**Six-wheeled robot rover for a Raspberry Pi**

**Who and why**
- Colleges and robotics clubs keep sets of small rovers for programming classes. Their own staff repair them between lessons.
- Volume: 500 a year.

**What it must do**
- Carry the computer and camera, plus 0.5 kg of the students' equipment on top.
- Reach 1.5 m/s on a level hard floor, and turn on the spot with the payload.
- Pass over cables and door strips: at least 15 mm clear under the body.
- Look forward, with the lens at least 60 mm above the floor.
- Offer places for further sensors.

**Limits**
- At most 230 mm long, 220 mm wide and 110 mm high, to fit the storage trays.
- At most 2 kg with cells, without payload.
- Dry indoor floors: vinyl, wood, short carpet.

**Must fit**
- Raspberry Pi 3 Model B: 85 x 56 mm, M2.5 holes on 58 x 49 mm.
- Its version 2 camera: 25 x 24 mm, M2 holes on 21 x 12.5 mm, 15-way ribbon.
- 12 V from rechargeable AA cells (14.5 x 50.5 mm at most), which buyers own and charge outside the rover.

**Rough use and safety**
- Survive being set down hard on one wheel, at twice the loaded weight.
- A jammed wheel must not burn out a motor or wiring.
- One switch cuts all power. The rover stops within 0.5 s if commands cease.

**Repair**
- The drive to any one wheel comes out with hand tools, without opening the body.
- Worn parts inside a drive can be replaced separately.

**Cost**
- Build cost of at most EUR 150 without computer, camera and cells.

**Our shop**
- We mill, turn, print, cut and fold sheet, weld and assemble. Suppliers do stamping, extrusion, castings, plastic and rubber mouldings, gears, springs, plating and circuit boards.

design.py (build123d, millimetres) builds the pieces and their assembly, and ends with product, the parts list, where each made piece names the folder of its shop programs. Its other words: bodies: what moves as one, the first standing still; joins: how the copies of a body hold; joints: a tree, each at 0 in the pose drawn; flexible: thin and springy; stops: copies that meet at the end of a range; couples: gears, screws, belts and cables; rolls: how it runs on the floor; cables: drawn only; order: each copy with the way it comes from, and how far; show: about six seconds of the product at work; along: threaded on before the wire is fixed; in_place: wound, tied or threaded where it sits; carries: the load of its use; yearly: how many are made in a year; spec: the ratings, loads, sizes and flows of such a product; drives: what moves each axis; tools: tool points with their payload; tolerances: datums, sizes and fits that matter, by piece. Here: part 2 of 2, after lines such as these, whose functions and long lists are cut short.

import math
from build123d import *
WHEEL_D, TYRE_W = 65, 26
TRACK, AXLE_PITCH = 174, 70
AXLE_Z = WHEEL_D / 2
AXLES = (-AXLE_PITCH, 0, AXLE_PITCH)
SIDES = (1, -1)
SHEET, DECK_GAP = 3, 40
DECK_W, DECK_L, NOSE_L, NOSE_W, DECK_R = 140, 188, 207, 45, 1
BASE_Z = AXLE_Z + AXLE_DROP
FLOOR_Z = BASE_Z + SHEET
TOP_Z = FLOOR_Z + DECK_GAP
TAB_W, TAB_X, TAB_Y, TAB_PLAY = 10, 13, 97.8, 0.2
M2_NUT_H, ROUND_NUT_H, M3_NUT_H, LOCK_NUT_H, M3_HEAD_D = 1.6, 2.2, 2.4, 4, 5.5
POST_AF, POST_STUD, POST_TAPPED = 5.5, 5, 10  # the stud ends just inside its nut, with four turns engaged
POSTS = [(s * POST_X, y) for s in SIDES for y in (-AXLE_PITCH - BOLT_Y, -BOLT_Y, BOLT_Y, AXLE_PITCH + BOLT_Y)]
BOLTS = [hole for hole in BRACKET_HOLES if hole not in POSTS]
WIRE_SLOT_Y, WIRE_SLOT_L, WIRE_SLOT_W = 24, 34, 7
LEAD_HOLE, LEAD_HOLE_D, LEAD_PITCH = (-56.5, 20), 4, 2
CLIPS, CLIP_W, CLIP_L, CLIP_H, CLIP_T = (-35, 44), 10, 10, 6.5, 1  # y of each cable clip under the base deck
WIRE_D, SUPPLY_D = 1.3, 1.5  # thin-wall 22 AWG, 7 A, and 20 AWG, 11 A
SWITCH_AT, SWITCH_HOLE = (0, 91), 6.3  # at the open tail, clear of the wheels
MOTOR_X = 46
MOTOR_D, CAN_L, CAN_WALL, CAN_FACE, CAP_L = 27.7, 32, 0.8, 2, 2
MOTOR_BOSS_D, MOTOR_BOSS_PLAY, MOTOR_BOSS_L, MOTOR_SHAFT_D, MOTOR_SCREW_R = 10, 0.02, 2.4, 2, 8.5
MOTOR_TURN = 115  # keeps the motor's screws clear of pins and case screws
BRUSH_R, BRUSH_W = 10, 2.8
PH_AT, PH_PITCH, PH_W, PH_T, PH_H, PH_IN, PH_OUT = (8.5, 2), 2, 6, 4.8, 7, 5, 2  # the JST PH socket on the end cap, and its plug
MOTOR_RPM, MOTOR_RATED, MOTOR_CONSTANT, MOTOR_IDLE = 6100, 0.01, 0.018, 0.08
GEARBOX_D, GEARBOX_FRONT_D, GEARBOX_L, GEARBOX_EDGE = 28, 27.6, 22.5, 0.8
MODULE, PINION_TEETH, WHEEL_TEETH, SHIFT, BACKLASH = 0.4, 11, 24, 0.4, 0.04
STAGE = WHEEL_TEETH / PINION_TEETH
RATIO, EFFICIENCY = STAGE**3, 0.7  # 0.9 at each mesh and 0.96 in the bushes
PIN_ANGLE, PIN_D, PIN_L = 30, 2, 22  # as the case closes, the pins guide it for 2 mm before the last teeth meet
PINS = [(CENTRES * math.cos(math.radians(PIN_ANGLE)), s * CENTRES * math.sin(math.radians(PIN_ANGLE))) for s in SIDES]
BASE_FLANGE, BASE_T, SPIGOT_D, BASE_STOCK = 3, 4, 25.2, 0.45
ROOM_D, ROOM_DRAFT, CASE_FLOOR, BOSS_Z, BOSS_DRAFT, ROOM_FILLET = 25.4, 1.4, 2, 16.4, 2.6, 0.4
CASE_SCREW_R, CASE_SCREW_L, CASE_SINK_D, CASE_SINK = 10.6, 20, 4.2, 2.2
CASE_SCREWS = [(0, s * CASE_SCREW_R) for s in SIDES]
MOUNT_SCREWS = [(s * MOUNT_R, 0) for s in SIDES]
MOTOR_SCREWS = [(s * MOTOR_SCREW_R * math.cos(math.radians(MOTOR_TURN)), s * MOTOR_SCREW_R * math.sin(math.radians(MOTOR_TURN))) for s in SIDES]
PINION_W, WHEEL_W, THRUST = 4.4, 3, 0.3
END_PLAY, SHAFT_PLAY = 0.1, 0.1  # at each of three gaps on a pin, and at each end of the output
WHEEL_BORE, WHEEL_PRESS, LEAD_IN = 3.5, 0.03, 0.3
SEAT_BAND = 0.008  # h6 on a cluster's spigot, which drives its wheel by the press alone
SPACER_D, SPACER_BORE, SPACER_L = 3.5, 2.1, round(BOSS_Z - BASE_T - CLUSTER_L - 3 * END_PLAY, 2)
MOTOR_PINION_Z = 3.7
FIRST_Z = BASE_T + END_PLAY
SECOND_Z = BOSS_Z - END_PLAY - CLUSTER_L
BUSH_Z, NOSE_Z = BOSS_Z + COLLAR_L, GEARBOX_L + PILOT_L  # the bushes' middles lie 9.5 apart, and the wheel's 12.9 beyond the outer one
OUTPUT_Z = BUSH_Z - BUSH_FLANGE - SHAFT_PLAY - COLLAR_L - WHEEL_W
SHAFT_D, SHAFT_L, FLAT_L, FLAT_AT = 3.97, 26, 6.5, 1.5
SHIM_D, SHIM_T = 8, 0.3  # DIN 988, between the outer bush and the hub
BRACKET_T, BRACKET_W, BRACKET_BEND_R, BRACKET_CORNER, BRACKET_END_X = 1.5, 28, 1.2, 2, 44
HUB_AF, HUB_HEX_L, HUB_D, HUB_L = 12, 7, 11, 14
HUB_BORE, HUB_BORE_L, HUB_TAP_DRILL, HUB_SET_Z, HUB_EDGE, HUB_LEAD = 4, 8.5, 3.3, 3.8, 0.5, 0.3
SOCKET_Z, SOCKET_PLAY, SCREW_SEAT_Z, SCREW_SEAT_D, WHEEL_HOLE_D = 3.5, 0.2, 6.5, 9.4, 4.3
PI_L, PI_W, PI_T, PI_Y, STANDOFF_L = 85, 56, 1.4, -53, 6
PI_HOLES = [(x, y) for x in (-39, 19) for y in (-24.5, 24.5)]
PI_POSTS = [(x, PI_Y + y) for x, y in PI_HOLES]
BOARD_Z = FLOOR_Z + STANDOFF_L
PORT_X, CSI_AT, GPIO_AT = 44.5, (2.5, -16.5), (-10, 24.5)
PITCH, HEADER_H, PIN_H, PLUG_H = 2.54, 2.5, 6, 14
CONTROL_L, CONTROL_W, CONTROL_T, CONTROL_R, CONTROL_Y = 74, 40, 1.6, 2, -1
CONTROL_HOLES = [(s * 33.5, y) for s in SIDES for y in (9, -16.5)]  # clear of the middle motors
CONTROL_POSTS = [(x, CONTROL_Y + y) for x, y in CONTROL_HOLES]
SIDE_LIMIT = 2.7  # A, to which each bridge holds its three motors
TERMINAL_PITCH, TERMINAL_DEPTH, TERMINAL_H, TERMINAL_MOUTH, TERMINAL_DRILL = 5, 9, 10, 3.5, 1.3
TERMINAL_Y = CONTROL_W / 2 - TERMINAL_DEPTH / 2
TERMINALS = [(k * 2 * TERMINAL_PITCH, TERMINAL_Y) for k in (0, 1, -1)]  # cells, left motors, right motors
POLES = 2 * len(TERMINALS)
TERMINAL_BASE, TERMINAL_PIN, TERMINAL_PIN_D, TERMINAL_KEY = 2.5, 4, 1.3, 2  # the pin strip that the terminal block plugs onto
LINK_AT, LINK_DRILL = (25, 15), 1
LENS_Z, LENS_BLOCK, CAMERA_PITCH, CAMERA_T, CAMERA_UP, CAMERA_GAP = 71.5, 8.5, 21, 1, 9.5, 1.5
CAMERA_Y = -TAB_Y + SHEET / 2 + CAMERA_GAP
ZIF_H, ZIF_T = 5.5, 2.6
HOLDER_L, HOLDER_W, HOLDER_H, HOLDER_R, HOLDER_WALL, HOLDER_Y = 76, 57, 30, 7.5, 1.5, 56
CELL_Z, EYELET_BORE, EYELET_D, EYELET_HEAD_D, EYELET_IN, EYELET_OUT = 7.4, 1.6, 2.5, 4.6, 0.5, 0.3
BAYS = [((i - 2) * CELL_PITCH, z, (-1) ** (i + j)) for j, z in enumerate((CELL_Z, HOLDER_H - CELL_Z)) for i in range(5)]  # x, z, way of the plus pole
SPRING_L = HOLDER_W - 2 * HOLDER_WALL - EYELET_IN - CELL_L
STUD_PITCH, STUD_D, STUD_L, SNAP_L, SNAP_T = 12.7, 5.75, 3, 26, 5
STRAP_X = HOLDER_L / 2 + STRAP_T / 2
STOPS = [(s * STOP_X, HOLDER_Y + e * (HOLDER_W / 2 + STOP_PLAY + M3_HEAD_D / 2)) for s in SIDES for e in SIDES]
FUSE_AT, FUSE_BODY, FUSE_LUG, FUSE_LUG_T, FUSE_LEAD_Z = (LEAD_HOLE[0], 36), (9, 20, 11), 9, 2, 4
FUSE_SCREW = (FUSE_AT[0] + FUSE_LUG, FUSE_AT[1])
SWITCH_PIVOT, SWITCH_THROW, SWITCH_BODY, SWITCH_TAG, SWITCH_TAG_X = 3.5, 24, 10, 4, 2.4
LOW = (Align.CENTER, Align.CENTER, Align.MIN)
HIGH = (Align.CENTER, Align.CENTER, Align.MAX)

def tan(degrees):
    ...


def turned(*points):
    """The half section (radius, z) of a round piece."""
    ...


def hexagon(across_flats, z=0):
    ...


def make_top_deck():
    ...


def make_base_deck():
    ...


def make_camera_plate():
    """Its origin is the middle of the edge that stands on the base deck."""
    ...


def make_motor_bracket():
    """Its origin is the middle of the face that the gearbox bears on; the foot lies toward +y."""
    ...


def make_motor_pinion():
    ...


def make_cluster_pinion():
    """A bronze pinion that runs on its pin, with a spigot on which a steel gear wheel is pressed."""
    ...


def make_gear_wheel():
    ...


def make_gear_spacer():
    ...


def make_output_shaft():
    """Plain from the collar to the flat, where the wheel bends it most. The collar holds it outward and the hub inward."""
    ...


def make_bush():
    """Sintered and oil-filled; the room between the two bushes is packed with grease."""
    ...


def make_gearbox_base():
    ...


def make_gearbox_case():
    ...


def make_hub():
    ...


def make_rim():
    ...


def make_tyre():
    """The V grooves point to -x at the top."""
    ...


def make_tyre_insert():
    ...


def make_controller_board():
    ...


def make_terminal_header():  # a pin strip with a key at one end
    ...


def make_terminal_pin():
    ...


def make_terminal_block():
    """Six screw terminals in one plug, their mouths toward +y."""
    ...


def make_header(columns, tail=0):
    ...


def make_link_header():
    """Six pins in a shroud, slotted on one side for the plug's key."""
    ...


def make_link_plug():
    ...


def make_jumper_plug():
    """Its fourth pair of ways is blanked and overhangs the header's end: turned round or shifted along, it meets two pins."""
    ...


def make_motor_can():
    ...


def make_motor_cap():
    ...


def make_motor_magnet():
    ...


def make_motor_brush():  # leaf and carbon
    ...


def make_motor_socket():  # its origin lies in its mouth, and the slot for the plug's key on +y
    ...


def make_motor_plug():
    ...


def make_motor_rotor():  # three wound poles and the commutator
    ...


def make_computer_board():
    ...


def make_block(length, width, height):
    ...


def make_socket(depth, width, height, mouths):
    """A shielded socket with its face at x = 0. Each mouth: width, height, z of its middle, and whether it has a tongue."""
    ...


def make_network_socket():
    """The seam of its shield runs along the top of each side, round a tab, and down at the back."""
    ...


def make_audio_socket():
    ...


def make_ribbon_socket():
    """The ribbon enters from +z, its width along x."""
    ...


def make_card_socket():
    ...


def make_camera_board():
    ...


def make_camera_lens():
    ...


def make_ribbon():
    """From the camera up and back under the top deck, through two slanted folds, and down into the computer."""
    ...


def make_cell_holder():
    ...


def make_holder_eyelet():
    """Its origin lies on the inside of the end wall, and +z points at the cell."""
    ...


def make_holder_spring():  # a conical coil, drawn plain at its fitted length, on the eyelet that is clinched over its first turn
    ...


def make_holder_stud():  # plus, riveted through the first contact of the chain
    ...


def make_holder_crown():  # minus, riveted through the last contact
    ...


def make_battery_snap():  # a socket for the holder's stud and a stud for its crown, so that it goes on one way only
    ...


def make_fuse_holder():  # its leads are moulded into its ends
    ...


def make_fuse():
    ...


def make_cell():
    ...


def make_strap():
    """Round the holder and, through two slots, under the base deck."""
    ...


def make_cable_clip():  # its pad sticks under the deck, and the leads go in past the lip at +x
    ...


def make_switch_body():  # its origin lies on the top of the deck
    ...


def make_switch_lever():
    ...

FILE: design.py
# ---------------------------------------------------------------- bought: fasteners


def make_screw(d, length, head_d, head_h, style):
    """style: "socket", "pan", "slotted" or "sunk"."""
    r, head = d / 2, head_d / 2
    top = 0 if style == "sunk" else head_h
    with BuildPart() as screw:
        with BuildSketch(Plane.XZ):
            with BuildLine():
                neck = -head_h if style == "sunk" else 0
                Polyline((head, 0), (r, neck), (r, 0.12 * d - length), (r - 0.12 * d, -length), (0, -length), (0, top))
                if style == "sunk":
                    Line((0, 0), (head, 0))
                else:
                    rim, flat = {"socket": (0.9, 0.92), "pan": (0.45, 0.57), "slotted": (0.45, 0.6)}[style]
                    Line((head, 0), (head, rim * head_h))
                    SagittaArc((head, rim * head_h), (flat * head, head_h), -0.12 * (1 - rim) * head_h)
                    Line((flat * head, head_h), (0, head_h))
            make_face()
        revolve(axis=Axis.Z)
        with Locations((0, 0, top)):
            if style == "slotted":
                Box(head_d, 0.3 * d, head_h, mode=Mode.SUBTRACT)
            elif style == "pan":
                for turn in (0, 90):
                    Box(0.5 * head_d, 0.2 * d, 1.1 * head_h, rotation=(0, 0, turn), mode=Mode.SUBTRACT)
        if style in ("socket", "sunk"):
            extrude(hexagon(2.5 if d == 3 else 1.5, top), -0.4 * d, mode=Mode.SUBTRACT)
    return screw.part


def make_nut(d, across_flats, height):
    flat, corner = across_flats / 2, across_flats / 2 / math.cos(math.radians(30)) + 0.05
    edge = (corner - flat) * tan(30)
    with BuildPart() as nut:
        extrude(hexagon(across_flats), height)
        revolve(turned((d / 2, 0), (flat - 0.05, 0), (corner, edge), (corner, height - edge), (flat - 0.05, height), (d / 2, height)), Axis.Z, mode=Mode.INTERSECT)
    return nut.part


def make_lock_nut():
    with BuildPart() as nut:
        add(make_nut(3, 5.5, M3_NUT_H))
        revolve(turned((1.5, M3_NUT_H), (2.6, M3_NUT_H), (2.6, LOCK_NUT_H - 0.5), (2.2, LOCK_NUT_H), (1.5, LOCK_NUT_H)), Axis.Z)
    return nut.part


def make_round_nut():
    """DIN 546 M2.5: a forked driver turns it from above, where no spanner has room beside the computer's sockets."""
    with BuildPart() as nut:
        Cylinder(5.5 / 2, ROUND_NUT_H, align=LOW)
        chamfer(nut.edges().sort_by(Axis.Z)[-1], 0.3)
        Hole(2.5 / 2)
        with Locations((0, 0, ROUND_NUT_H)):
            Box(5.5, 1.2, 0.9, align=HIGH, mode=Mode.SUBTRACT)
    return nut.part


def make_post():
    with BuildPart() as post:
        extrude(hexagon(POST_AF), DECK_GAP)
        with Locations((0, 0, DECK_GAP)):
            Cylinder(3 / 2, POST_STUD, align=LOW)  # M3
        Cylinder(3 / 2, POST_TAPPED, align=LOW, mode=Mode.SUBTRACT)
    return post.part


def make_standoff():
    with BuildPart() as standoff:
        extrude(hexagon(5), STANDOFF_L)
        Hole(2.5 / 2)  # M2.5
    return standoff.part


def make_camera_spacer():
    with BuildPart() as spacer:
        Cylinder(4 / 2, CAMERA_GAP, align=LOW)
        Hole(2.2 / 2)
    return spacer.part


def make_set_screw():
    with BuildPart() as screw:
        revolve(turned((0, 0), (1.5, 0), (1.5, -3.64), (1.15, -4), (0, -4)), Axis.Z)
        extrude(hexagon(1.5), -1.5, mode=Mode.SUBTRACT)
    return screw.part


def make_gear_pin():
    with BuildPart() as pin:
        Cylinder(PIN_D / 2, PIN_L, align=LOW)
        chamfer(pin.edges().filter_by(GeomType.CIRCLE), LEAD_IN)
    return pin.part


def make_thrust_washer():
    with BuildPart() as washer:
        Cylinder(SHIM_D / 2, SHIM_T, align=LOW)
        Hole(4.1 / 2)
    return washer.part


# ---------------------------------------------------------------- places

DRIVE_AT = [(s, y) for s in SIDES for y in AXLES]
DRIVE_NAMES = [f"{end} {side}" for side in ("left", "right") for end in ("front", "middle", "rear")]
DRIVES = [Plane((s * MOTOR_X, y, AXLE_Z), (0, s, 0), (s, 0, 0)).location for s, y in DRIVE_AT]
MOTORS = [drive * Rot(0, 0, MOTOR_TURN) for drive in DRIVES]
MOTOR_PLUGS = [drive * Location((*PH_AT, -CAN_L - CAP_L - PH_T / 2), (-90, 0, 0)) for drive in DRIVES]
WHEEL_TURNS = (-3, -12, -3, 20, 0, 10)
SHAFTS = [drive * Rot(0, 0, turn) for drive, turn in zip(DRIVES, WHEEL_TURNS)]
WHEEL_Z = TRACK / 2 - MOTOR_X
HUB_Z = WHEEL_Z + SOCKET_Z - HUB_L
FLIP = Rot(180, 0, 0)
PI = Pos(0, PI_Y, BOARD_Z + PI_T)
CONTROL = Pos(0, CONTROL_Y, BOARD_Z + CONTROL_T)
CAMERA = Location((0, CAMERA_Y, LENS_Z), (90, 0, 0))
HOLDER = Pos(0, HOLDER_Y, FLOOR_Z)
SNAP = HOLDER * Location((BAYS[0][0], HOLDER_W / 2 + EYELET_OUT, HOLDER_H / 2), (-90, 0, 0))
SWITCH = Pos(*SWITCH_AT, FLOOR_Z)
FUSE = Pos(*FUSE_AT, FLOOR_Z)
GPIO_PLUG_X = GPIO_AT[0] - 8.5 * PITCH

# Each pinion has a tooth on the line of centres, and each wheel a gap.
GAP = 180 / WHEEL_TEETH
CLUSTERS = [Location((*PINS[0], FIRST_Z), (0, 0, -90)), Location((*PINS[1], SECOND_Z), (0, 0, 180 - PIN_ANGLE))]
GEAR_WHEELS = [Location((*PINS[0], FIRST_Z + THRUST), (0, 0, 180 + PIN_ANGLE + GAP)),
               Location((*PINS[1], SECOND_Z + THRUST), (0, 0, 90 + GAP)),
               Location((0, 0, OUTPUT_Z), (0, 0, GAP - PIN_ANGLE))]
SPACERS = [Pos(*PINS[0], BOSS_Z - END_PLAY - SPACER_L), Pos(*PINS[1], FIRST_Z)]


def in_bay(x, z, way, inset=0):
    """On the end wall of a bay, looking along the bay toward that way."""
    return HOLDER * Location((x, -way * (HOLDER_W / 2 - HOLDER_WALL - inset), z), (-90 * way, 0, 0))


# ---------------------------------------------------------------- wiring


def wire(colour, corners, d=WIRE_D, bend=3.2):
    """A lead along straight runs, with each corner bent to a radius of so many diameters."""
    corners, radius = [Vector(c) for c in corners], bend * d
    ways = [(b - a).normalized() for a, b in zip(corners, corners[1:])]
    points = [(corners[0], ways[0])]
    for corner, before, after in zip(corners[1:], ways, ways[1:]):
        half = math.radians(before.get_angle(after)) / 2
        points += [(corner - before * radius * math.tan(half), before),
                   (corner + (after - before).normalized() * radius * (1 / math.cos(half) - 1), (before + after).normalized()),
                   (corner + after * radius * math.tan(half), after)]
    points.append((corners[-1], ways[-1]))
    return {"d": d, "finish": f"{colour} plastic", "through": [["frame", [round(v, 2) for v in p], [round(v, 3) for v in w]] for p, w in points]}


def in_terminal(x):
    return x, CONTROL_Y + TERMINAL_Y + 1, BOARD_Z + CONTROL_T + TERMINAL_BASE + TERMINAL_MOUTH


def from_terminal(x, lane):
    """Out of a terminal's mouth and down through the slot to a lane under the base deck."""
    return [in_terminal(x), (x, WIRE_SLOT_Y, in_terminal(x)[2]), (x, WIRE_SLOT_Y, lane)]


def through_clip(x, y, lane):
    return [(x, y + s * (CLIP_L / 2 + 2), lane) for s in SIDES]


def motor_leads():
    """One ferrule is crimped on the three leads of each terminal, and isn't drawn"""
    leads = []
    for (side, y), plug in zip(DRIVE_AT, MOTOR_PLUGS):
        lane = BASE_Z - (2.5 if y < 0 else 4.8)
        for pole, colour in ((-1, "red"), (1, "black")):
            end = (plug * Pos(pole * PH_PITCH / 2, 0)).position
            x = side * (TERMINALS[1][0] + pole * TERMINAL_PITCH / 2 + y / AXLE_PITCH * (WIRE_D + 0.05))
            clipped = through_clip(side * (CLIP_W / 5 + pole * 0.8), CLIPS[0], lane) if y < 0 else []
            leads.append(wire(colour, [*from_terminal(x, lane), *clipped, (end.X + side * pole * 0.7, end.Y, lane), end]))
    return leads


def supply_leads():
    """Plus: snap, fuse, switch, terminal. Minus stays above the deck, so the two share no hole or clip."""
    snap = (SNAP * Pos(0, -SNAP_L / 2, SNAP_T / 2)).position
    (x, y), arch, run = FUSE_AT, TOP_Z - 2.5, FLOOR_Z + FUSE_LEAD_Z
    lane, low, tag_z = BASE_Z - 4.5, BASE_Z - 7, BASE_Z - SWITCH_BODY - SWITCH_TAG / 2
    minus = in_terminal(-TERMINAL_PITCH / 2)
    beside, before = -STRAP_X - 6, HOLDER_Y - HOLDER_W / 2 - 1.2

    def loop(dx, loop_y):
        start = snap.X + LEAD_PITCH / 2 - dx
        return [(start, snap.Y, snap.Z), (start, snap.Y, arch - dx), (x + dx, loop_y, arch - dx), (x + dx, loop_y, run)]

    def to_switch(s):
        tag_x, tag_y = SWITCH_AT[0] + s * SWITCH_TAG_X, SWITCH_AT[1] - 1
        return [(tag_x, WIRE_SLOT_Y + 6, low), *through_clip(tag_x, CLIPS[1], lane)[::-1], (tag_x, tag_y - 6, tag_z), (tag_x, tag_y, tag_z)]

    return [wire("red", [*loop(0, 75), (x, y + FUSE_BODY[1] / 2, run)], SUPPLY_D),
            wire("red", [(x, y - FUSE_BODY[1] / 2, run), (*LEAD_HOLE, run), (*LEAD_HOLE, low), *to_switch(-1)], SUPPLY_D),
            wire("red", [*from_terminal(TERMINAL_PITCH / 2, low), *to_switch(1)], SUPPLY_D),
            wire("black", [*loop(LEAD_PITCH, 73), (x + LEAD_PITCH, HOLDER_Y, run), (beside, y + 8, minus[2]), (beside, before, minus[2]),
                           (minus[0], before, minus[2]), minus], SUPPLY_D)]


def jumpers():
    leads = []
    for row, arch, colours in ((-1, TOP_Z - 2.5, ("orange", "yellow", "green")), (1, TOP_Z - 6, ("red", "brown", "black"))):
        for i, colour in enumerate(colours):
            start = (GPIO_PLUG_X + (i - 1) * PITCH, PI_Y + GPIO_AT[1] + row * PITCH / 2)
            end = (LINK_AT[0] + (1 - i) * PITCH, CONTROL_Y + LINK_AT[1] - row * PITCH / 2)
            out = (1 - i) * (WIRE_D + 0.1)
            bow = [(-41 - out, -4), (-26 - out * 0.7, 22 + out * 0.7), (4, 26 + out)]
            seat = BOARD_Z + HEADER_H + PLUG_H - 2
            leads.append(wire(colour, [(*start, seat + PI_T), *[(*p, arch) for p in (start, *bow, end)], (*end, seat + CONTROL_T)], bend=7))
    return leads


if __name__ == "__main__":
    can, cap, magnet, brush, rotor = make_motor_can(), make_motor_cap(), make_motor_magnet(), make_motor_brush(), make_motor_rotor()
    base, case, bush, shaft = make_gearbox_base(), make_gearbox_case(), make_bush(), make_output_shaft()
    pinion, cluster, gear, spacer = make_motor_pinion(), make_cluster_pinion(), make_gear_wheel(), make_gear_spacer()
    bracket, hub, rim, tyre, insert = make_motor_bracket(), make_hub(), make_rim(), make_tyre(), make_tyre_insert()
    pin, washer, set_screw, post, standoff = make_gear_pin(), make_thrust_washer(), make_set_screw(), make_post(), make_standoff()
    m2x8, m2x20, m3x8 = make_screw(2, 8, 4, 1.6, "pan"), make_screw(2, CASE_SCREW_L, 3.8, 2, "socket"), make_screw(3, 8, M3_HEAD_D, 3, "socket")
    m25x6, m25x6_sunk, m4x8 = make_screw(2.5, 6, 5, 2.1, "pan"), make_screw(2.5, 6, 5.6, 1.55, "sunk"), make_screw(4, 8, 8, 2.4, "slotted")
    m25x13, m3x10, m3x12 = (make_screw(d, length, 2 * d, 0.8, "pan") for d, length in ((2.5, 13), (3, 10), (3, 12)))  # wafer heads clear the gearmotors
    m2_nut, m25_nut, m3_nut, camera_spacer = make_nut(2, 4, M2_NUT_H), make_round_nut(), make_nut(3, 5.5, M3_NUT_H), make_camera_spacer()
    usb, zif = make_socket(17.3, 14, 15.6, [(12.4, 5.1, z, True) for z in (4, 12)]), make_ribbon_socket()
    lock_nut, clip, protector, socket, plug = make_lock_nut(), make_cable_clip(), make_block(4, 5, 1), make_motor_socket(), make_motor_plug()
    cell, eyelet, spring, terminal_pin = make_cell(), make_holder_eyelet(), make_holder_spring(), make_terminal_pin()

    assembly = Compound(children=[
        Pos(0, 0, BASE_Z) * make_base_deck(),  # Base deck-1
        Pos(0, 0, TOP_Z) * make_top_deck(),  # Top deck-1
        *[Pos(x, y, FLOOR_Z) * post for x, y in POSTS],  # Post
        *[Pos(x, y, TOP_Z + SHEET) * m3_nut for x, y in POSTS],  # Top nut
        *[d * Pos(0, 0, GEARBOX_L) * bracket for d in DRIVES],  # Motor bracket
        *[Pos(x, y, BASE_Z - BRACKET_T) * FLIP * m3x10 for x, y in BOLTS],  # Bracket screw
        *[Pos(x, y, BASE_Z - BRACKET_T) * FLIP * m3x12 for x, y in POSTS],  # Post screw
        *[Pos(x, y, FLOOR_Z) * lock_nut for x, y in BOLTS],  # Bracket nut
        *[m * can for m in MOTORS],  # Motor can
        *[m * cap for m in MOTORS],  # Motor end cap
        *[m * Rot(0, 0, turn) * magnet for m in MOTORS for turn in (25, 205)],  # Motor magnet
        *[m * Rot(0, 0, turn) * brush for m in MOTORS for turn in (90, 270)],  # Motor brush
        *[m * Pos(BRUSH_R - 2, 0, 1 - CAN_L) * protector for m in MOTORS],  # Motor protector
        *[place * socket for place in MOTOR_PLUGS],  # Motor socket
        *[place * plug for place in MOTOR_PLUGS],  # Motor plug
        *[m * rotor for m in MOTORS],  # Motor rotor
        *[d * Location((0, 0, MOTOR_PINION_Z), (0, 0, PIN_ANGLE)) * pinion for d in DRIVES],  # Motor pinion
        *[d * base for d in DRIVES],  # Gearbox base
        *[d * Pos(x, y, BASE_T - 0.05) * m25x6_sunk for d in DRIVES for x, y in MOTOR_SCREWS],  # Motor screw
        *[d * Pos(x, y, 0) * pin for d in DRIVES for x, y in PINS],  # Gear pin
        *[d * place * spacer for d in DRIVES for place in SPACERS],  # Gear spacer
        *[d * place * cluster for d in DRIVES for place in CLUSTERS],  # Cluster pinion
        *[d * place * gear for d in DRIVES for place in GEAR_WHEELS],  # Gear wheel
        *[d * case for d in DRIVES],  # Gearbox case
        *[d * place * bush for d in DRIVES for place in (Pos(0, 0, BUSH_Z) * FLIP, Pos(0, 0, NOSE_Z))],  # Bush
        *[d * Pos(x, y, GEARBOX_L - CASE_SINK) * m2x20 for d in DRIVES for x, y in CASE_SCREWS],  # Case screw
        *[d * Pos(x, y, GEARBOX_L + BRACKET_T) * m25x6 for d in DRIVES for x, y in MOUNT_SCREWS],  # Face screw
        *[s * Pos(0, 0, OUTPUT_Z) * shaft for s in SHAFTS],  # Output shaft
        *[d * Pos(0, 0, HUB_Z - SHIM_T) * washer for d in DRIVES],  # Thrust washer
        *[s * Pos(0, 0, HUB_Z) * hub for s in SHAFTS],  # Hub
        *[s * Location((0, FLAT_AT + 4, HUB_Z + HUB_SET_Z), (-90, 0, 0)) * set_screw for s in SHAFTS],  # Set screw
        *[s * Pos(0, 0, WHEEL_Z) * rim for s in SHAFTS],  # Rim
        *[s * Pos(0, 0, WHEEL_Z) * insert for s in SHAFTS],  # Tyre insert
        *[s * Location((0, 0, WHEEL_Z), (0, 90 - 90 * side, 0)) * tyre for s, (side, _) in zip(SHAFTS, DRIVE_AT)],  # Tyre
        *[s * Location((0, 0, WHEEL_Z + SCREW_SEAT_Z), (0, 0, 75)) * m4x8 for s in SHAFTS],  # Wheel screw
        *[Pos(x, y, FLOOR_Z) * standoff for x, y in PI_POSTS + CONTROL_POSTS],  # Standoff
        *[Pos(x, y, BASE_Z) * FLIP * m25x13 for x, y in PI_POSTS + CONTROL_POSTS],  # Standoff screw
        *[board * Pos(x, y) * m25_nut for board, holes in ((PI, PI_HOLES), (CONTROL, CONTROL_HOLES)) for x, y in holes],  # Board nut
        Pos(0, CONTROL_Y, BOARD_Z) * make_controller_board(),  # Controller board-1
        CONTROL * Pos(0, TERMINAL_Y) * make_terminal_header(),  # Terminal header-1
        *[CONTROL * Pos(x + s * TERMINAL_PITCH / 2, y) * terminal_pin for x, y in TERMINALS for s in SIDES],  # Terminal pin
        CONTROL * Pos(0, TERMINAL_Y, TERMINAL_BASE) * make_terminal_block(),  # Terminal block-1
        CONTROL * Pos(*LINK_AT) * make_link_header(),  # Link header-1
        Pos(0, PI_Y, BOARD_Z) * make_computer_board(),  # Computer board-1
        PI * Pos(PORT_X, -17.75) * make_network_socket(),  # Network socket-1
        *[PI * Pos(PORT_X, y) * usb for y in (1, 19)],  # USB socket
        PI * Location((-10.5, -PI_W / 2 - 1.5), -90) * make_socket(11.5, 15, 6.2, [(14, 4.6, 3.4, True)]),  # HDMI socket-1
        PI * Location((-31.9, -PI_W / 2 - 1), -90) * make_socket(5.6, 7.5, 2.8, [(6.9, 1.9, 1.4, True)]),  # Power socket-1
        PI * Location((11, -PI_W / 2), -90) * make_audio_socket(),  # Audio socket-1
        *[PI * Location(at, 90) * zif for at in (CSI_AT, (-38.5, 0))],  # Ribbon socket
        PI * Pos(*GPIO_AT) * make_header(20),  # Computer header-1
        PI * Pos(-15.5, 3) * make_block(14, 14, 1.2),  # Processor-1
        PI * Pos(14.5, 8) * make_block(9, 9, 1),  # Network chip-1
        PI * Pos(2 - PI_L / 2, 0, -PI_T) * make_card_socket(),  # Card socket-1
        PI * Pos(5 - PI_L / 2, 0, -PI_T - 1.2) * make_block(15, 11, 1),  # Memory card-1
        PI * Pos(GPIO_PLUG_X, GPIO_AT[1], HEADER_H) * make_jumper_plug(),  # Jumper plug-1
        CONTROL * Pos(*LINK_AT, HEADER_H) * make_link_plug(),  # Link plug-1
        Location((0, SHEET / 2 - TAB_Y, FLOOR_Z), (90, 0, 0)) * make_camera_plate(),  # Camera plate-1
        CAMERA * make_camera_board(),  # Camera board-1
        CAMERA * make_camera_lens(),  # Camera lens-1
        Pos(0, CAMERA_Y + CAMERA_T + ZIF_T / 2, LENS_Z + CAMERA_UP - ZIF_H) * zif,  # Camera socket-1
        *[CAMERA * Pos(s * CAMERA_PITCH / 2, 0, CAMERA_GAP + SHEET) * m2x8 for s in SIDES],  # Camera screw
        *[CAMERA * Pos(s * CAMERA_PITCH / 2, 0) * camera_spacer for s in SIDES],  # Camera spacer
        *[CAMERA * Pos(s * CAMERA_PITCH / 2, 0, -CAMERA_T - M2_NUT_H) * m2_nut for s in SIDES],  # Camera nut
        make_ribbon(),  # Ribbon-1
        HOLDER * make_cell_holder(),  # Cell holder-1
        *[in_bay(x, z, -way) * eyelet for x, z, way in BAYS],  # Holder eyelet
        *[in_bay(*bay) * spring for bay in BAYS],  # Holder spring
        SNAP * Pos(0, STUD_PITCH / 2) * make_holder_stud(),  # Holder stud-1
        SNAP * Rot(0, 0, 180) * Pos(0, STUD_PITCH / 2) * make_holder_crown(),  # Holder crown-1
        *[in_bay(*bay, SPRING_L) * cell for bay in BAYS],  # Cell
        SNAP * make_battery_snap(),  # Battery snap-1
        HOLDER * make_strap(),  # Strap-1
        *[Pos(x, y, FLOOR_Z) * m3x8 for x, y in STOPS],  # Stop screw
        *[Pos(x, y, BASE_Z) * FLIP * m3_nut for x, y in STOPS],  # Stop nut
        FUSE * make_fuse_holder(),  # Fuse holder-1
        FUSE * Pos(0, 0, FUSE_BODY[2]) * make_fuse(),  # Fuse-1
        Pos(*FUSE_SCREW, BASE_Z) * FLIP * m3x10,  # Lug screw-1
        Pos(*FUSE_SCREW, FLOOR_Z + FUSE_LUG_T) * m3_nut,  # Lug nut-1
        *[Pos(0, y, BASE_Z) * clip for y in CLIPS],  # Cable clip
        SWITCH * make_switch_body(),  # Switch body-1
        SWITCH * Location((0, 0, SWITCH_PIVOT), (0, -SWITCH_THROW / 2, 0)) * make_switch_lever(),  # Switch lever-1
        SWITCH * make_nut(6, 10, 3),  # Switch nut-1
    ])


def copies(name, first, count=1):
    return [f"{name}-{first + i}" for i in range(count)]


def of(k, name, each=1):
    """The copies of a piece that belong to drive k."""
    return copies(name, k * each + 1, each)


def put(names, way=None, travel=30):
    return {"put": names, "from": list(way), "travel": travel} if way else {"put": names}


def thread(male, d, pitch, start, end, x=0):
    return {"male": male, "d": d, "pitch": pitch, "from": [x, 0, start], "to": [x, 0, end]}


def wafer_screw(d, pitch, length, grams):
    return {"bought": f"wafer head screw M{d} x {length}", "finish": "zinc steel", "material": "steel", "grams": grams, "threads": [thread(True, d, pitch, 0, -length)]}


UP, DOWN, FRONT, BACK = (0, 0, 1), (0, 0, -1), (0, -1, 0), (0, 1, 0)
bodies, joints, couples, joins, drives, gearmotor_steps, wheel_steps = {"frame": []}, [], [], [], [], [], []
for k, (name, (side, y)) in enumerate(zip(DRIVE_NAMES, DRIVE_AT)):
    out, inward = (side, 0, 0), (-side, 0, 0)
    [can_k], [rotor_k], [pinion_k], [base_k], [case_k], [shaft_k], [rim_k], [tyre_k] = (
        of(k, piece) for piece in ("Motor can", "Motor rotor", "Motor pinion", "Gearbox base", "Gearbox case", "Output shaft", "Rim", "Tyre"))
    clusters, gears, spacers, bushes = of(k, "Cluster pinion", 2), of(k, "Gear wheel", 3), of(k, "Gear spacer", 2), of(k, "Bush", 2)
    train = [(f"{name} rotor", (0, 0), [rotor_k, pinion_k]),
             (f"{name} first gear", PINS[0], [clusters[0], gears[0]]),
             (f"{name} second gear", PINS[1], [clusters[1], gears[1]]),
             (f"{name} wheel", (0, 0), [shaft_k, gears[2], rim_k, tyre_k, *(of(k, piece)[0] for piece in ("Thrust washer", "Hub", "Set screw", "Tyre insert", "Wheel screw"))])]
    for body, at, members in train:
        bodies[body] = members
        joints.append({"name": body, "type": "hinge", "on": "frame", "moves": body, "at": list((DRIVES[k] * Pos(*at, BOSS_Z)).position), "axis": [1, 0, 0]})
    for stage in (2, 1, 0):
        couples.append({"follows": train[stage][0], "drive": train[stage + 1][0], "ratio": -STAGE, "between": [[pinion_k, *clusters][stage], gears[stage]]})
    drives.append({"joint": f"{name} wheel", "by": [can_k, rotor_k], "rated": round(MOTOR_RATED * RATIO * EFFICIENCY, 3),
                   "peak": round((SIDE_LIMIT / len(AXLES) - MOTOR_IDLE) * MOTOR_CONSTANT * RATIO * EFFICIENCY, 3),
                   "speed": round(6 * MOTOR_RPM / RATIO), "brake": False})
    # The tyre's beads are stretched over the rim and glued in their seats
    joins += [[pinion_k, rotor_k, "press"], [tyre_k, rim_k, "glue"], *([gear_k, seat, "press"] for gear_k, seat in zip(gears, [*clusters, shaft_k])),
              *([pin_k, base_k, "press"] for pin_k in of(k, "Gear pin", 2)), *([bush_k, case_k, "press"] for bush_k in bushes)]
    gearmotor_steps += [
        *({"group": f"{name} cluster {i + 1}", "steps": [put([clusters[i]]), put([gears[i]], inward)]} for i in (0, 1)),
        {"group": f"{name} output", "steps": [put([shaft_k]), put([gears[2]], inward)]},
        {"group": f"{name} case", "steps": [put([case_k]), put(bushes[:1], inward), put(bushes[1:], out), put([f"@{name} output"], inward, 40)]},
        # The pins are pressed in on a flat anvil, which stops them flush with the base's back.
        {"group": f"{name} base", "steps": [put([base_k]), put(of(k, "Gear pin", 2), out)]},
        {"group": f"{name} gearmotor", "steps": [
            put([can_k, rotor_k, *of(k, "Motor end cap"), *of(k, "Motor magnet", 2), *of(k, "Motor brush", 2), *of(k, "Motor protector"), *of(k, "Motor socket")]),
            put([pinion_k], out), put([f"@{name} base"], out), put(of(k, "Motor screw", 2), out),
            put(spacers[1:], out), put([f"@{name} cluster 1"], out), put([f"@{name} cluster 2"], out), put(spacers[:1], out),
            put([f"@{name} case"], out), put(of(k, "Case screw", 2), out)]},
        {"put": [f"@{name} gearmotor"], "path": [[-17 * side, 0, 0], [0, 0, -50]]},
        put(of(k, "Face screw", 2), out)]
    wheel_steps += [
        {"put": of(k, "Motor plug"), "path": [[0, 0, PH_IN + 1], [0, 16 * side, 0], [0, 0, -50]]},
        put(of(k, "Thrust washer"), out), put(of(k, "Hub"), out), put(of(k, "Set screw"), (SHAFTS[k] * Pos(0, 1, 0)).position - SHAFTS[k].position, 10),
        {"group": f"{name} tyre", "steps": [put([rim_k]), put(of(k, "Tyre insert"), out), put([tyre_k], out)]},
        put([f"@{name} tyre"], out), put(of(k, "Wheel screw"), out)]

bodies["switch lever"] = ["Switch lever-1"]
joints.append({"name": "power switch", "type": "hinge", "on": "frame", "moves": "switch lever", "at": [*SWITCH_AT, FLOOR_Z + SWITCH_PIVOT],
               "axis": [0, 1, 0], "range": [0, SWITCH_THROW], "holds_by": ["Switch body-1", "Switch lever-1"]})

MOTOR = "brushed DC motor 27.7 x 34, 12 V 6100 rpm, 10 mN m at 0.64 A, 2 A at stall, with knurled 2 mm shaft, 0.75 A PTC protector and JST PH socket"
COMPUTER = "Raspberry Pi 3 Model B computer, 5 V 4 W"
CAMERA_UNIT = "Raspberry Pi camera module v2"
CELL_HOLDER = "battery holder 10 x AA with PP3 stud and crown"
PIN_STRIP = "keyed pin strip, 6 way, 5 mm pitch, 12 A"
TOGGLE = "miniature toggle switch, on-off, 6 A, M6 x 0.75 bush"
COMPUTER_PARTS = {"Computer board": ("#1d7a3c plastic", 19), "Network socket": ("nickel", 5), "USB socket": ("nickel", 5), "HDMI socket": ("nickel", 2),
                  "Power socket": ("nickel", 0.3), "Audio socket": ("black plastic", 0.8), "Ribbon socket": ("#e6e0cf plastic", 0.4),
                  "Computer header": ("black plastic", 2.5), "Processor": ("black plastic", 0.6), "Network chip": ("black plastic", 0.2), "Card socket": ("nickel", 0.3)}
TERMINAL_PINS = copies("Terminal pin", 1, POLES)
DECK_RED = "#c0000f"

product = {
    "name": "Six-wheeled Raspberry Pi rover",
    "yearly": 500,
    "pieces": {
        "Base deck": {"folder": "base_deck", "material": "polycarbonate", "finish": f"{DECK_RED} translucent plastic"},
        "Top deck": {"folder": "top_deck", "material": "acrylic", "finish": f"{DECK_RED} clear"},
        "Camera plate": {"folder": "camera_plate", "material": "acrylic", "finish": "white plastic"},
        "Motor bracket": {"folder": "motor_bracket", "material": "structural steel S355", "finish": "zinc steel"},
        "Gearbox base": {"folder": "gearbox_base", "material": "zinc", "finish": "zinc"},
        "Gearbox case": {"folder": "gearbox_case", "material": "zinc", "finish": "zinc"},
        "Motor pinion": {"folder": "motor_pinion", "material": "brass C360", "finish": "brass"},
        "Cluster pinion": {"folder": "cluster_pinion", "material": "phosphor bronze", "finish": "bronze"},
        "Gear wheel": {"folder": "gear_wheel", "material": "free-cutting steel 11SMnPb30", "finish": "steel"},
        "Gear spacer": {"folder": "gear_spacer", "material": "brass C360", "finish": "brass"},
        "Output shaft": {"folder": "output_shaft", "material": "steel C45", "finish": "steel"},
        "Hub": {"folder": "hub", "material": "brass C360", "finish": "brass"},
        "Rim": {"folder": "rim", "material": "ABS", "finish": "#f2f0e8 plastic"},
        "Tyre": {"folder": "tyre", "material": "rubber NR", "finish": "black rubber"},
        "Controller board": {"folder": "controller_board", "material": "FR4", "finish": "#1d7a3c plastic"},
        "Motor can": {"bought": MOTOR, "finish": "zinc steel", "material": "steel", "grams": 24, "threads": [thread(False, 2.5, 0.45, 0, -CAN_FACE, s * MOTOR_SCREW_R) for s in SIDES]},
        "Motor end cap": {"bought": MOTOR, "finish": "#ddd9c4 plastic", "material": "PA6", "grams": 2.4},
        "Motor magnet": {"bought": MOTOR, "finish": "dark grey paint", "material": "ferrite", "grams": 7.6},
        "Motor brush": {"bought": MOTOR, "finish": "brass", "material": "brass", "grams": 0.3},
        "Motor protector": {"bought": MOTOR, "finish": "yellow plastic", "grams": 0.1},  # in series with one brush
        "Motor socket": {"bought": MOTOR, "finish": "#ddd9c4 plastic", "material": "PA6", "grams": 0.2},
        "Motor rotor": {"bought": MOTOR, "finish": "copper", "material": "steel", "grams": 22},
        "Motor plug": {"bought": "JST PH plug, 2 way, keyed, 2 A", "finish": "white plastic", "material": "PA6", "grams": 0.15},

        "Bush": {"bought": "oil-filled sintered bronze flanged bush 4 x 6 x 4", "finish": "bronze", "material": "sintered bronze", "grams": 0.5},
        "Gear pin": {"bought": "hardened dowel pin ISO 8734 2 m6 x 22", "finish": "steel", "material": "hardened steel", "grams": 0.5},
        "Thrust washer": {"bought": "shim washer DIN 988 4 x 8 x 0.3", "finish": "steel", "material": "steel", "grams": 0.1},
        # The steel screws of gearboxes, hubs, wheels, posts, stops and the fuse holder carry a dry locking patch to DIN 267-28, which isn't drawn
        "Motor screw": {"bought": "ISO10642 M2.5x6"},
        "Case screw": {"bought": "ISO4762 M2x20"},
        "Face screw": {"bought": "ISO7045 M2.5x6"},
        "Set screw": {"bought": "ISO4026 M3x4"},
        "Wheel screw": {"bought": "slotted pan head screw ISO 1580 M4 x 8", "finish": "zinc steel", "material": "steel", "grams": 1.4, "threads": [thread(True, 4, 0.7, 0, -8)]},
        "Tyre insert": {"bought": "foam insert for a 65 mm model car tyre", "finish": "grey foam", "material": "foam", "grams": 1},
        "Bracket screw": wafer_screw(3, 0.5, 10, 0.6),
        "Post screw": wafer_screw(3, 0.5, 12, 0.7),
        "Bracket nut": {"bought": "ISO10511 M3", "finish": "chrome"},
        "Stop screw": {"bought": "ISO4762 M3x8"},
        "Stop nut": {"bought": "ISO4032 M3"},
        "Lug screw": wafer_screw(3, 0.5, 10, 0.6),
        "Lug nut": {"bought": "ISO4032 M3"},
        "Post": {"bought": "nylon hexagon standoff M3 x 40, male-female", "finish": "black plastic", "material": "PA6", "grams": 1.2,
                 "threads": [thread(False, 3, 0.5, 0, POST_TAPPED), thread(True, 3, 0.5, DECK_GAP, DECK_GAP + POST_STUD)]},
        "Top nut": {"bought": "ISO4032 M3", "finish": "black plastic", "material": "PA6", "grams": 0.06},
        "Standoff": {"bought": "nylon hexagon standoff M2.5 x 6, tapped through", "finish": "white plastic", "material": "PA6", "grams": 0.12, "threads": [thread(False, 2.5, 0.45, 0, STANDOFF_L)]},
        "Standoff screw": wafer_screw(2.5, 0.45, 13, 0.5),
        "Board nut": {"bought": "slotted round nut DIN 546 M2.5", "finish": "blackened steel", "material": "steel", "grams": 0.3, "threads": [thread(False, 2.5, 0.45, 0, ROUND_NUT_H)]},
        "Terminal header": {"bought": PIN_STRIP, "finish": "black plastic", "material": "PA6", "grams": 0.9},
        "Terminal pin": {"bought": PIN_STRIP, "finish": "nickel", "material": "brass", "grams": 0.1},
        "Terminal block": {"bought": "pluggable screw terminal block, 6 way, 5 mm pitch, keyed, 12 A", "finish": "#3f8f5a plastic", "material": "PA6", "grams": 6.6},
        "Link header": {"bought": "shrouded pin header 2 x 3, 2.54 mm pitch, keyed, 3 A", "finish": "black plastic", "material": "PBT-GF30", "grams": 0.8},
        "Link plug": {"bought": "crimp plug 2 x 3, 2.54 mm pitch, keyed, 3 A", "finish": "black plastic", "material": "PA6", "grams": 0.8},
        "Jumper plug": {"bought": "crimp plug 2 x 4 with two blanking pins, 2.54 mm pitch, 3 A", "finish": "black plastic", "material": "PA6", "grams": 1},
        **{part: {"bought": COMPUTER, "finish": finish, "grams": grams} for part, (finish, grams) in COMPUTER_PARTS.items()},
        "Memory card": {"bought": "microSD card", "finish": "black plastic", "grams": 0.3},
        "Camera board": {"bought": CAMERA_UNIT, "finish": "#1d7a3c plastic", "grams": 1.8},
        "Camera lens": {"bought": CAMERA_UNIT, "finish": "#23252e plastic", "grams": 0.8},
        "Camera socket": {"bought": CAMERA_UNIT, "finish": "#e6e0cf plastic", "grams": 0.4},
        "Camera screw": {"bought": "ISO7045 M2x8", "finish": "black plastic", "material": "PA6", "grams": 0.05},
        "Camera spacer": {"bought": "nylon spacer 2.2 x 4 x 1.5", "finish": "black plastic", "material": "PA6", "grams": 0.02},
        "Camera nut": {"bought": "ISO4032 M2", "finish": "black plastic", "material": "PA6", "grams": 0.02},
        "Ribbon": {"bought": "flat flexible cable, 15 way, 160 mm", "finish": "white plastic", "material": "PET", "grams": 1.2, "flexible": True},
        "Cell holder": {"bought": CELL_HOLDER, "finish": "black plastic", "material": "PP", "grams": 20},
        "Holder eyelet": {"bought": CELL_HOLDER, "finish": "nickel", "material": "brass", "grams": 0.25},
        "Holder spring": {"bought": CELL_HOLDER, "finish": "nickel", "material": "spring steel", "grams": 0.45},
        "Holder stud": {"bought": CELL_HOLDER, "finish": "nickel", "material": "brass", "grams": 0.4},
        "Holder crown": {"bought": CELL_HOLDER, "finish": "nickel", "material": "brass", "grams": 0.5},
        "Cell": {"bought": "CELL AA", "finish": "#c9c4b8 paint", "grams": 27},  # NiMH, 1.2 V, charged outside the rover
        "Battery snap": {"bought": "battery snap connector PP3 with 20 AWG leads", "finish": "black plastic", "material": "PVC", "grams": 2},
        "Strap": {"bought": "hook-and-loop strap 10 x 250", "finish": "black fabric", "material": "fabric", "grams": 2, "flexible": True},
        "Cable clip": {"bought": "self-adhesive cable clip 10 x 10", "finish": "black plastic", "material": "PA6", "grams": 0.3},
        "Fuse holder": {"bought": "mini blade fuse holder with lug and 20 AWG leads, 10 A", "finish": "black plastic", "material": "PA6", "grams": 4},
        "Fuse": {"bought": "mini blade fuse 5 A, 32 V", "finish": "#c8a165 plastic", "grams": 0.6},
        "Switch body": {"bought": TOGGLE, "finish": "nickel", "grams": 4, "threads": [thread(True, 6, 0.75, -SHEET, SWITCH_PIVOT + 2.5)]},
        "Switch lever": {"bought": TOGGLE, "finish": "chrome", "grams": 0.7},
        "Switch nut": {"bought": "ISO4035 M6x0.75"},
    },
    "tolerances": {"Cluster pinion": {"features": [{"at": [(WHEEL_BORE + WHEEL_PRESS) / 2, 0, THRUST + WHEEL_W / 2], "size": [-SEAT_BAND, 0], "ra": 0.8}]}},
    "bodies": bodies,
    "joints": joints,
    "couples": couples,
    "drives": drives,
    "stops": [{"joint": "power switch", "at": at, "between": ["Switch lever-1", "Switch body-1"]} for at in (0, SWITCH_THROW)],
    "joins": [
        *joins,
        *([part, "Controller board-1", "solder"] for part in [*TERMINAL_PINS, "Link header-1"]),
        *([cell_k, "Cell holder-1", "snap"] for cell_k in copies("Cell", 1, len(BAYS))),
        # Stud and crown are riveted through these two contacts
        ["Holder stud-1", "Holder eyelet-1", "crimp"], ["Holder crown-1", "Holder spring-6", "crimp"],
        # Plugs, snap, fuse and card are held by sprung contacts, and come off by hand
        ["Jumper plug-1", "Computer header-1", "press"], ["Link plug-1", "Link header-1", "press"], *(["Terminal block-1", pin_k, "press"] for pin_k in TERMINAL_PINS),
        *([*of(k, "Motor plug"), *of(k, "Motor socket"), "press"] for k in range(len(DRIVES))),
        ["Battery snap-1", "Holder stud-1", "press"], ["Battery snap-1", "Holder crown-1", "press"],
        ["Fuse-1", "Fuse holder-1", "press"], ["Memory card-1", "Card socket-1", "press"],
        *([clip_k, "Base deck-1", "glue"] for clip_k in copies("Cable clip", 1, len(CLIPS))),
        # Each socket's latch clamps the ribbon, which goes in without force
        ["Ribbon-1", "Camera socket-1", "press"], ["Ribbon-1", "Ribbon socket-1", "press"],
        # The strap closes on itself by hook and loop, and its overlap isn't drawn
        ["Strap-1", "Cell holder-1", "tie"], ["Strap-1", "Base deck-1", "tie"],
    ],
    "rolls": {"along": list(FRONT), "wheels": [[f"{name} wheel", f"Tyre-{k + 1}"] for k, name in enumerate(DRIVE_NAMES)]},
    "tools": [{"on": "Top deck-1", "at": [0, 0, TOP_Z + SHEET], "payload_kg": 0.5}],
    "carries": [{"on": ["Top deck-1"], "newtons": 5}],
    # Rails:   12 V from ten NiMH cells through snap, 5 A blade fuse, 6 A switch and terminal J1 to the controller's reverse-polarity transistor;
    #          about 1.3 A in straight running; 5.8 A at most, for the 0.2 s of a full start (2 x 2.7 A, and 0.4 A for the computer);
    #          to spare snap and holder, the controller cuts the duty when the mean of duty x sensed current over 2 s passes 2.5 A in all
    #          5 V from the controller's 3 A converter through J4 and the jumpers to pins 2, 4 and 6 of the computer, which takes 0.8 A
    #          3.3 V, 0.25 A, from the computer through the ribbon to the camera
    # Motors:  left three on bridge U1 and terminal J2, right three on bridge U2 and J3, two leads and a keyed plug each; 1.9 A a side at rated torque.
    #          Each 6 A bridge senses its current and chops at 2.7 A, in stall and in reversing too; braking from full speed sends 4.8 A round
    #          bridge and motors only. A side that stays at the limit for 1 s is switched off, and a motor that jams alone trips its own PTC.
    # Signals: I2C from pins 3 and 5 of the computer through the jumpers to J4; the camera's lanes in the ribbon
    # Stop:    the switch at the tail cuts the 12 V rail, and the bridges stop 0.25 s after the last command. There are no brakes, encoders or fans.
    "cables": [*motor_leads(), *supply_leads(), *jumpers()],
    "order": [
        put(["Base deck-1"]),
        put(copies("Motor bracket", 1, len(DRIVES)), DOWN),
        put(copies("Bracket screw", 1, len(BOLTS)), DOWN),
        put(copies("Bracket nut", 1, len(BOLTS)), UP),
        put(copies("Post", 1, len(POSTS)), UP),
        put(copies("Post screw", 1, len(POSTS)), DOWN),
        put(copies("Standoff", 1, 8), UP),
        put(copies("Standoff screw", 1, 8), DOWN),
        put(copies("Stop screw", 1, len(STOPS)), UP),
        put(copies("Stop nut", 1, len(STOPS)), DOWN),
        put(["Fuse holder-1"], UP), put(["Lug screw-1"], DOWN), put(["Lug nut-1"], UP), put(["Fuse-1"], UP),
        put(copies("Cable clip", 1, len(CLIPS)), DOWN),
        {"put": ["Switch body-1", "Switch lever-1"], "path": [[0, 0, -9.2], [4, 0, -20]]},
        {"put": ["Switch nut-1"], "path": [[0, 0, 6.2], [-4, 0, 20]]},
        {"group": "controller", "steps": [put(["Controller board-1"]), put(["Terminal header-1", *TERMINAL_PINS], UP), put(["Link header-1"], UP)]},
        put(["@controller"], UP, 50),
        {"group": "computer", "steps": [put([*(f"{part}-1" for part in COMPUTER_PARTS), "USB socket-2", "Ribbon socket-2"]), put(["Memory card-1"], (-1, 0, 0))]},
        put(["@computer"], UP, 50),
        put(copies("Board nut", 1, 8), UP, 50),
        *gearmotor_steps,
        *wheel_steps,
        {"group": "battery", "steps": [
            put(["Cell holder-1", *copies("Holder eyelet", 1, 10), *copies("Holder spring", 1, 10), "Holder stud-1", "Holder crown-1"]),
            put(copies("Cell", 1, 5), DOWN), put(copies("Cell", 6, 5), UP), put(["Battery snap-1"], BACK)]},
        put(["@battery"], UP, 50),
        {"put": ["Strap-1"], "in_place": "tied"},
        put(["Terminal block-1", "Jumper plug-1", "Link plug-1"], UP),
        {"group": "camera", "steps": [
            put(["Camera plate-1"]), put(copies("Camera screw", 1, 2), FRONT), put(copies("Camera spacer", 1, 2), BACK),
            put(["Camera board-1", "Camera lens-1", "Camera socket-1"], BACK), put(copies("Camera nut", 1, 2), BACK)]},
        put(["@camera"], UP, 50),
        {"put": ["Ribbon-1"], "in_place": "threaded"},
        put(["Top deck-1"], UP),
        put(copies("Top nut", 1, len(POSTS)), UP),
    ],
    "show": [{"move": {"power switch": SWITCH_THROW}, "seconds": 0.4}, {"light": True, "seconds": 0.3},
             {"move": {"roll": 300}, "seconds": 1.8}, {"move": {"roll": -150}, "seconds": 2.3}, {"move": {"roll": 0}, "seconds": 1.2}],
    "spec": {"size": [NOSE_L, TRACK + TYRE_W, TOP_Z + SHEET + M3_NUT_H], "grams": 1700, "volts": 12},
}
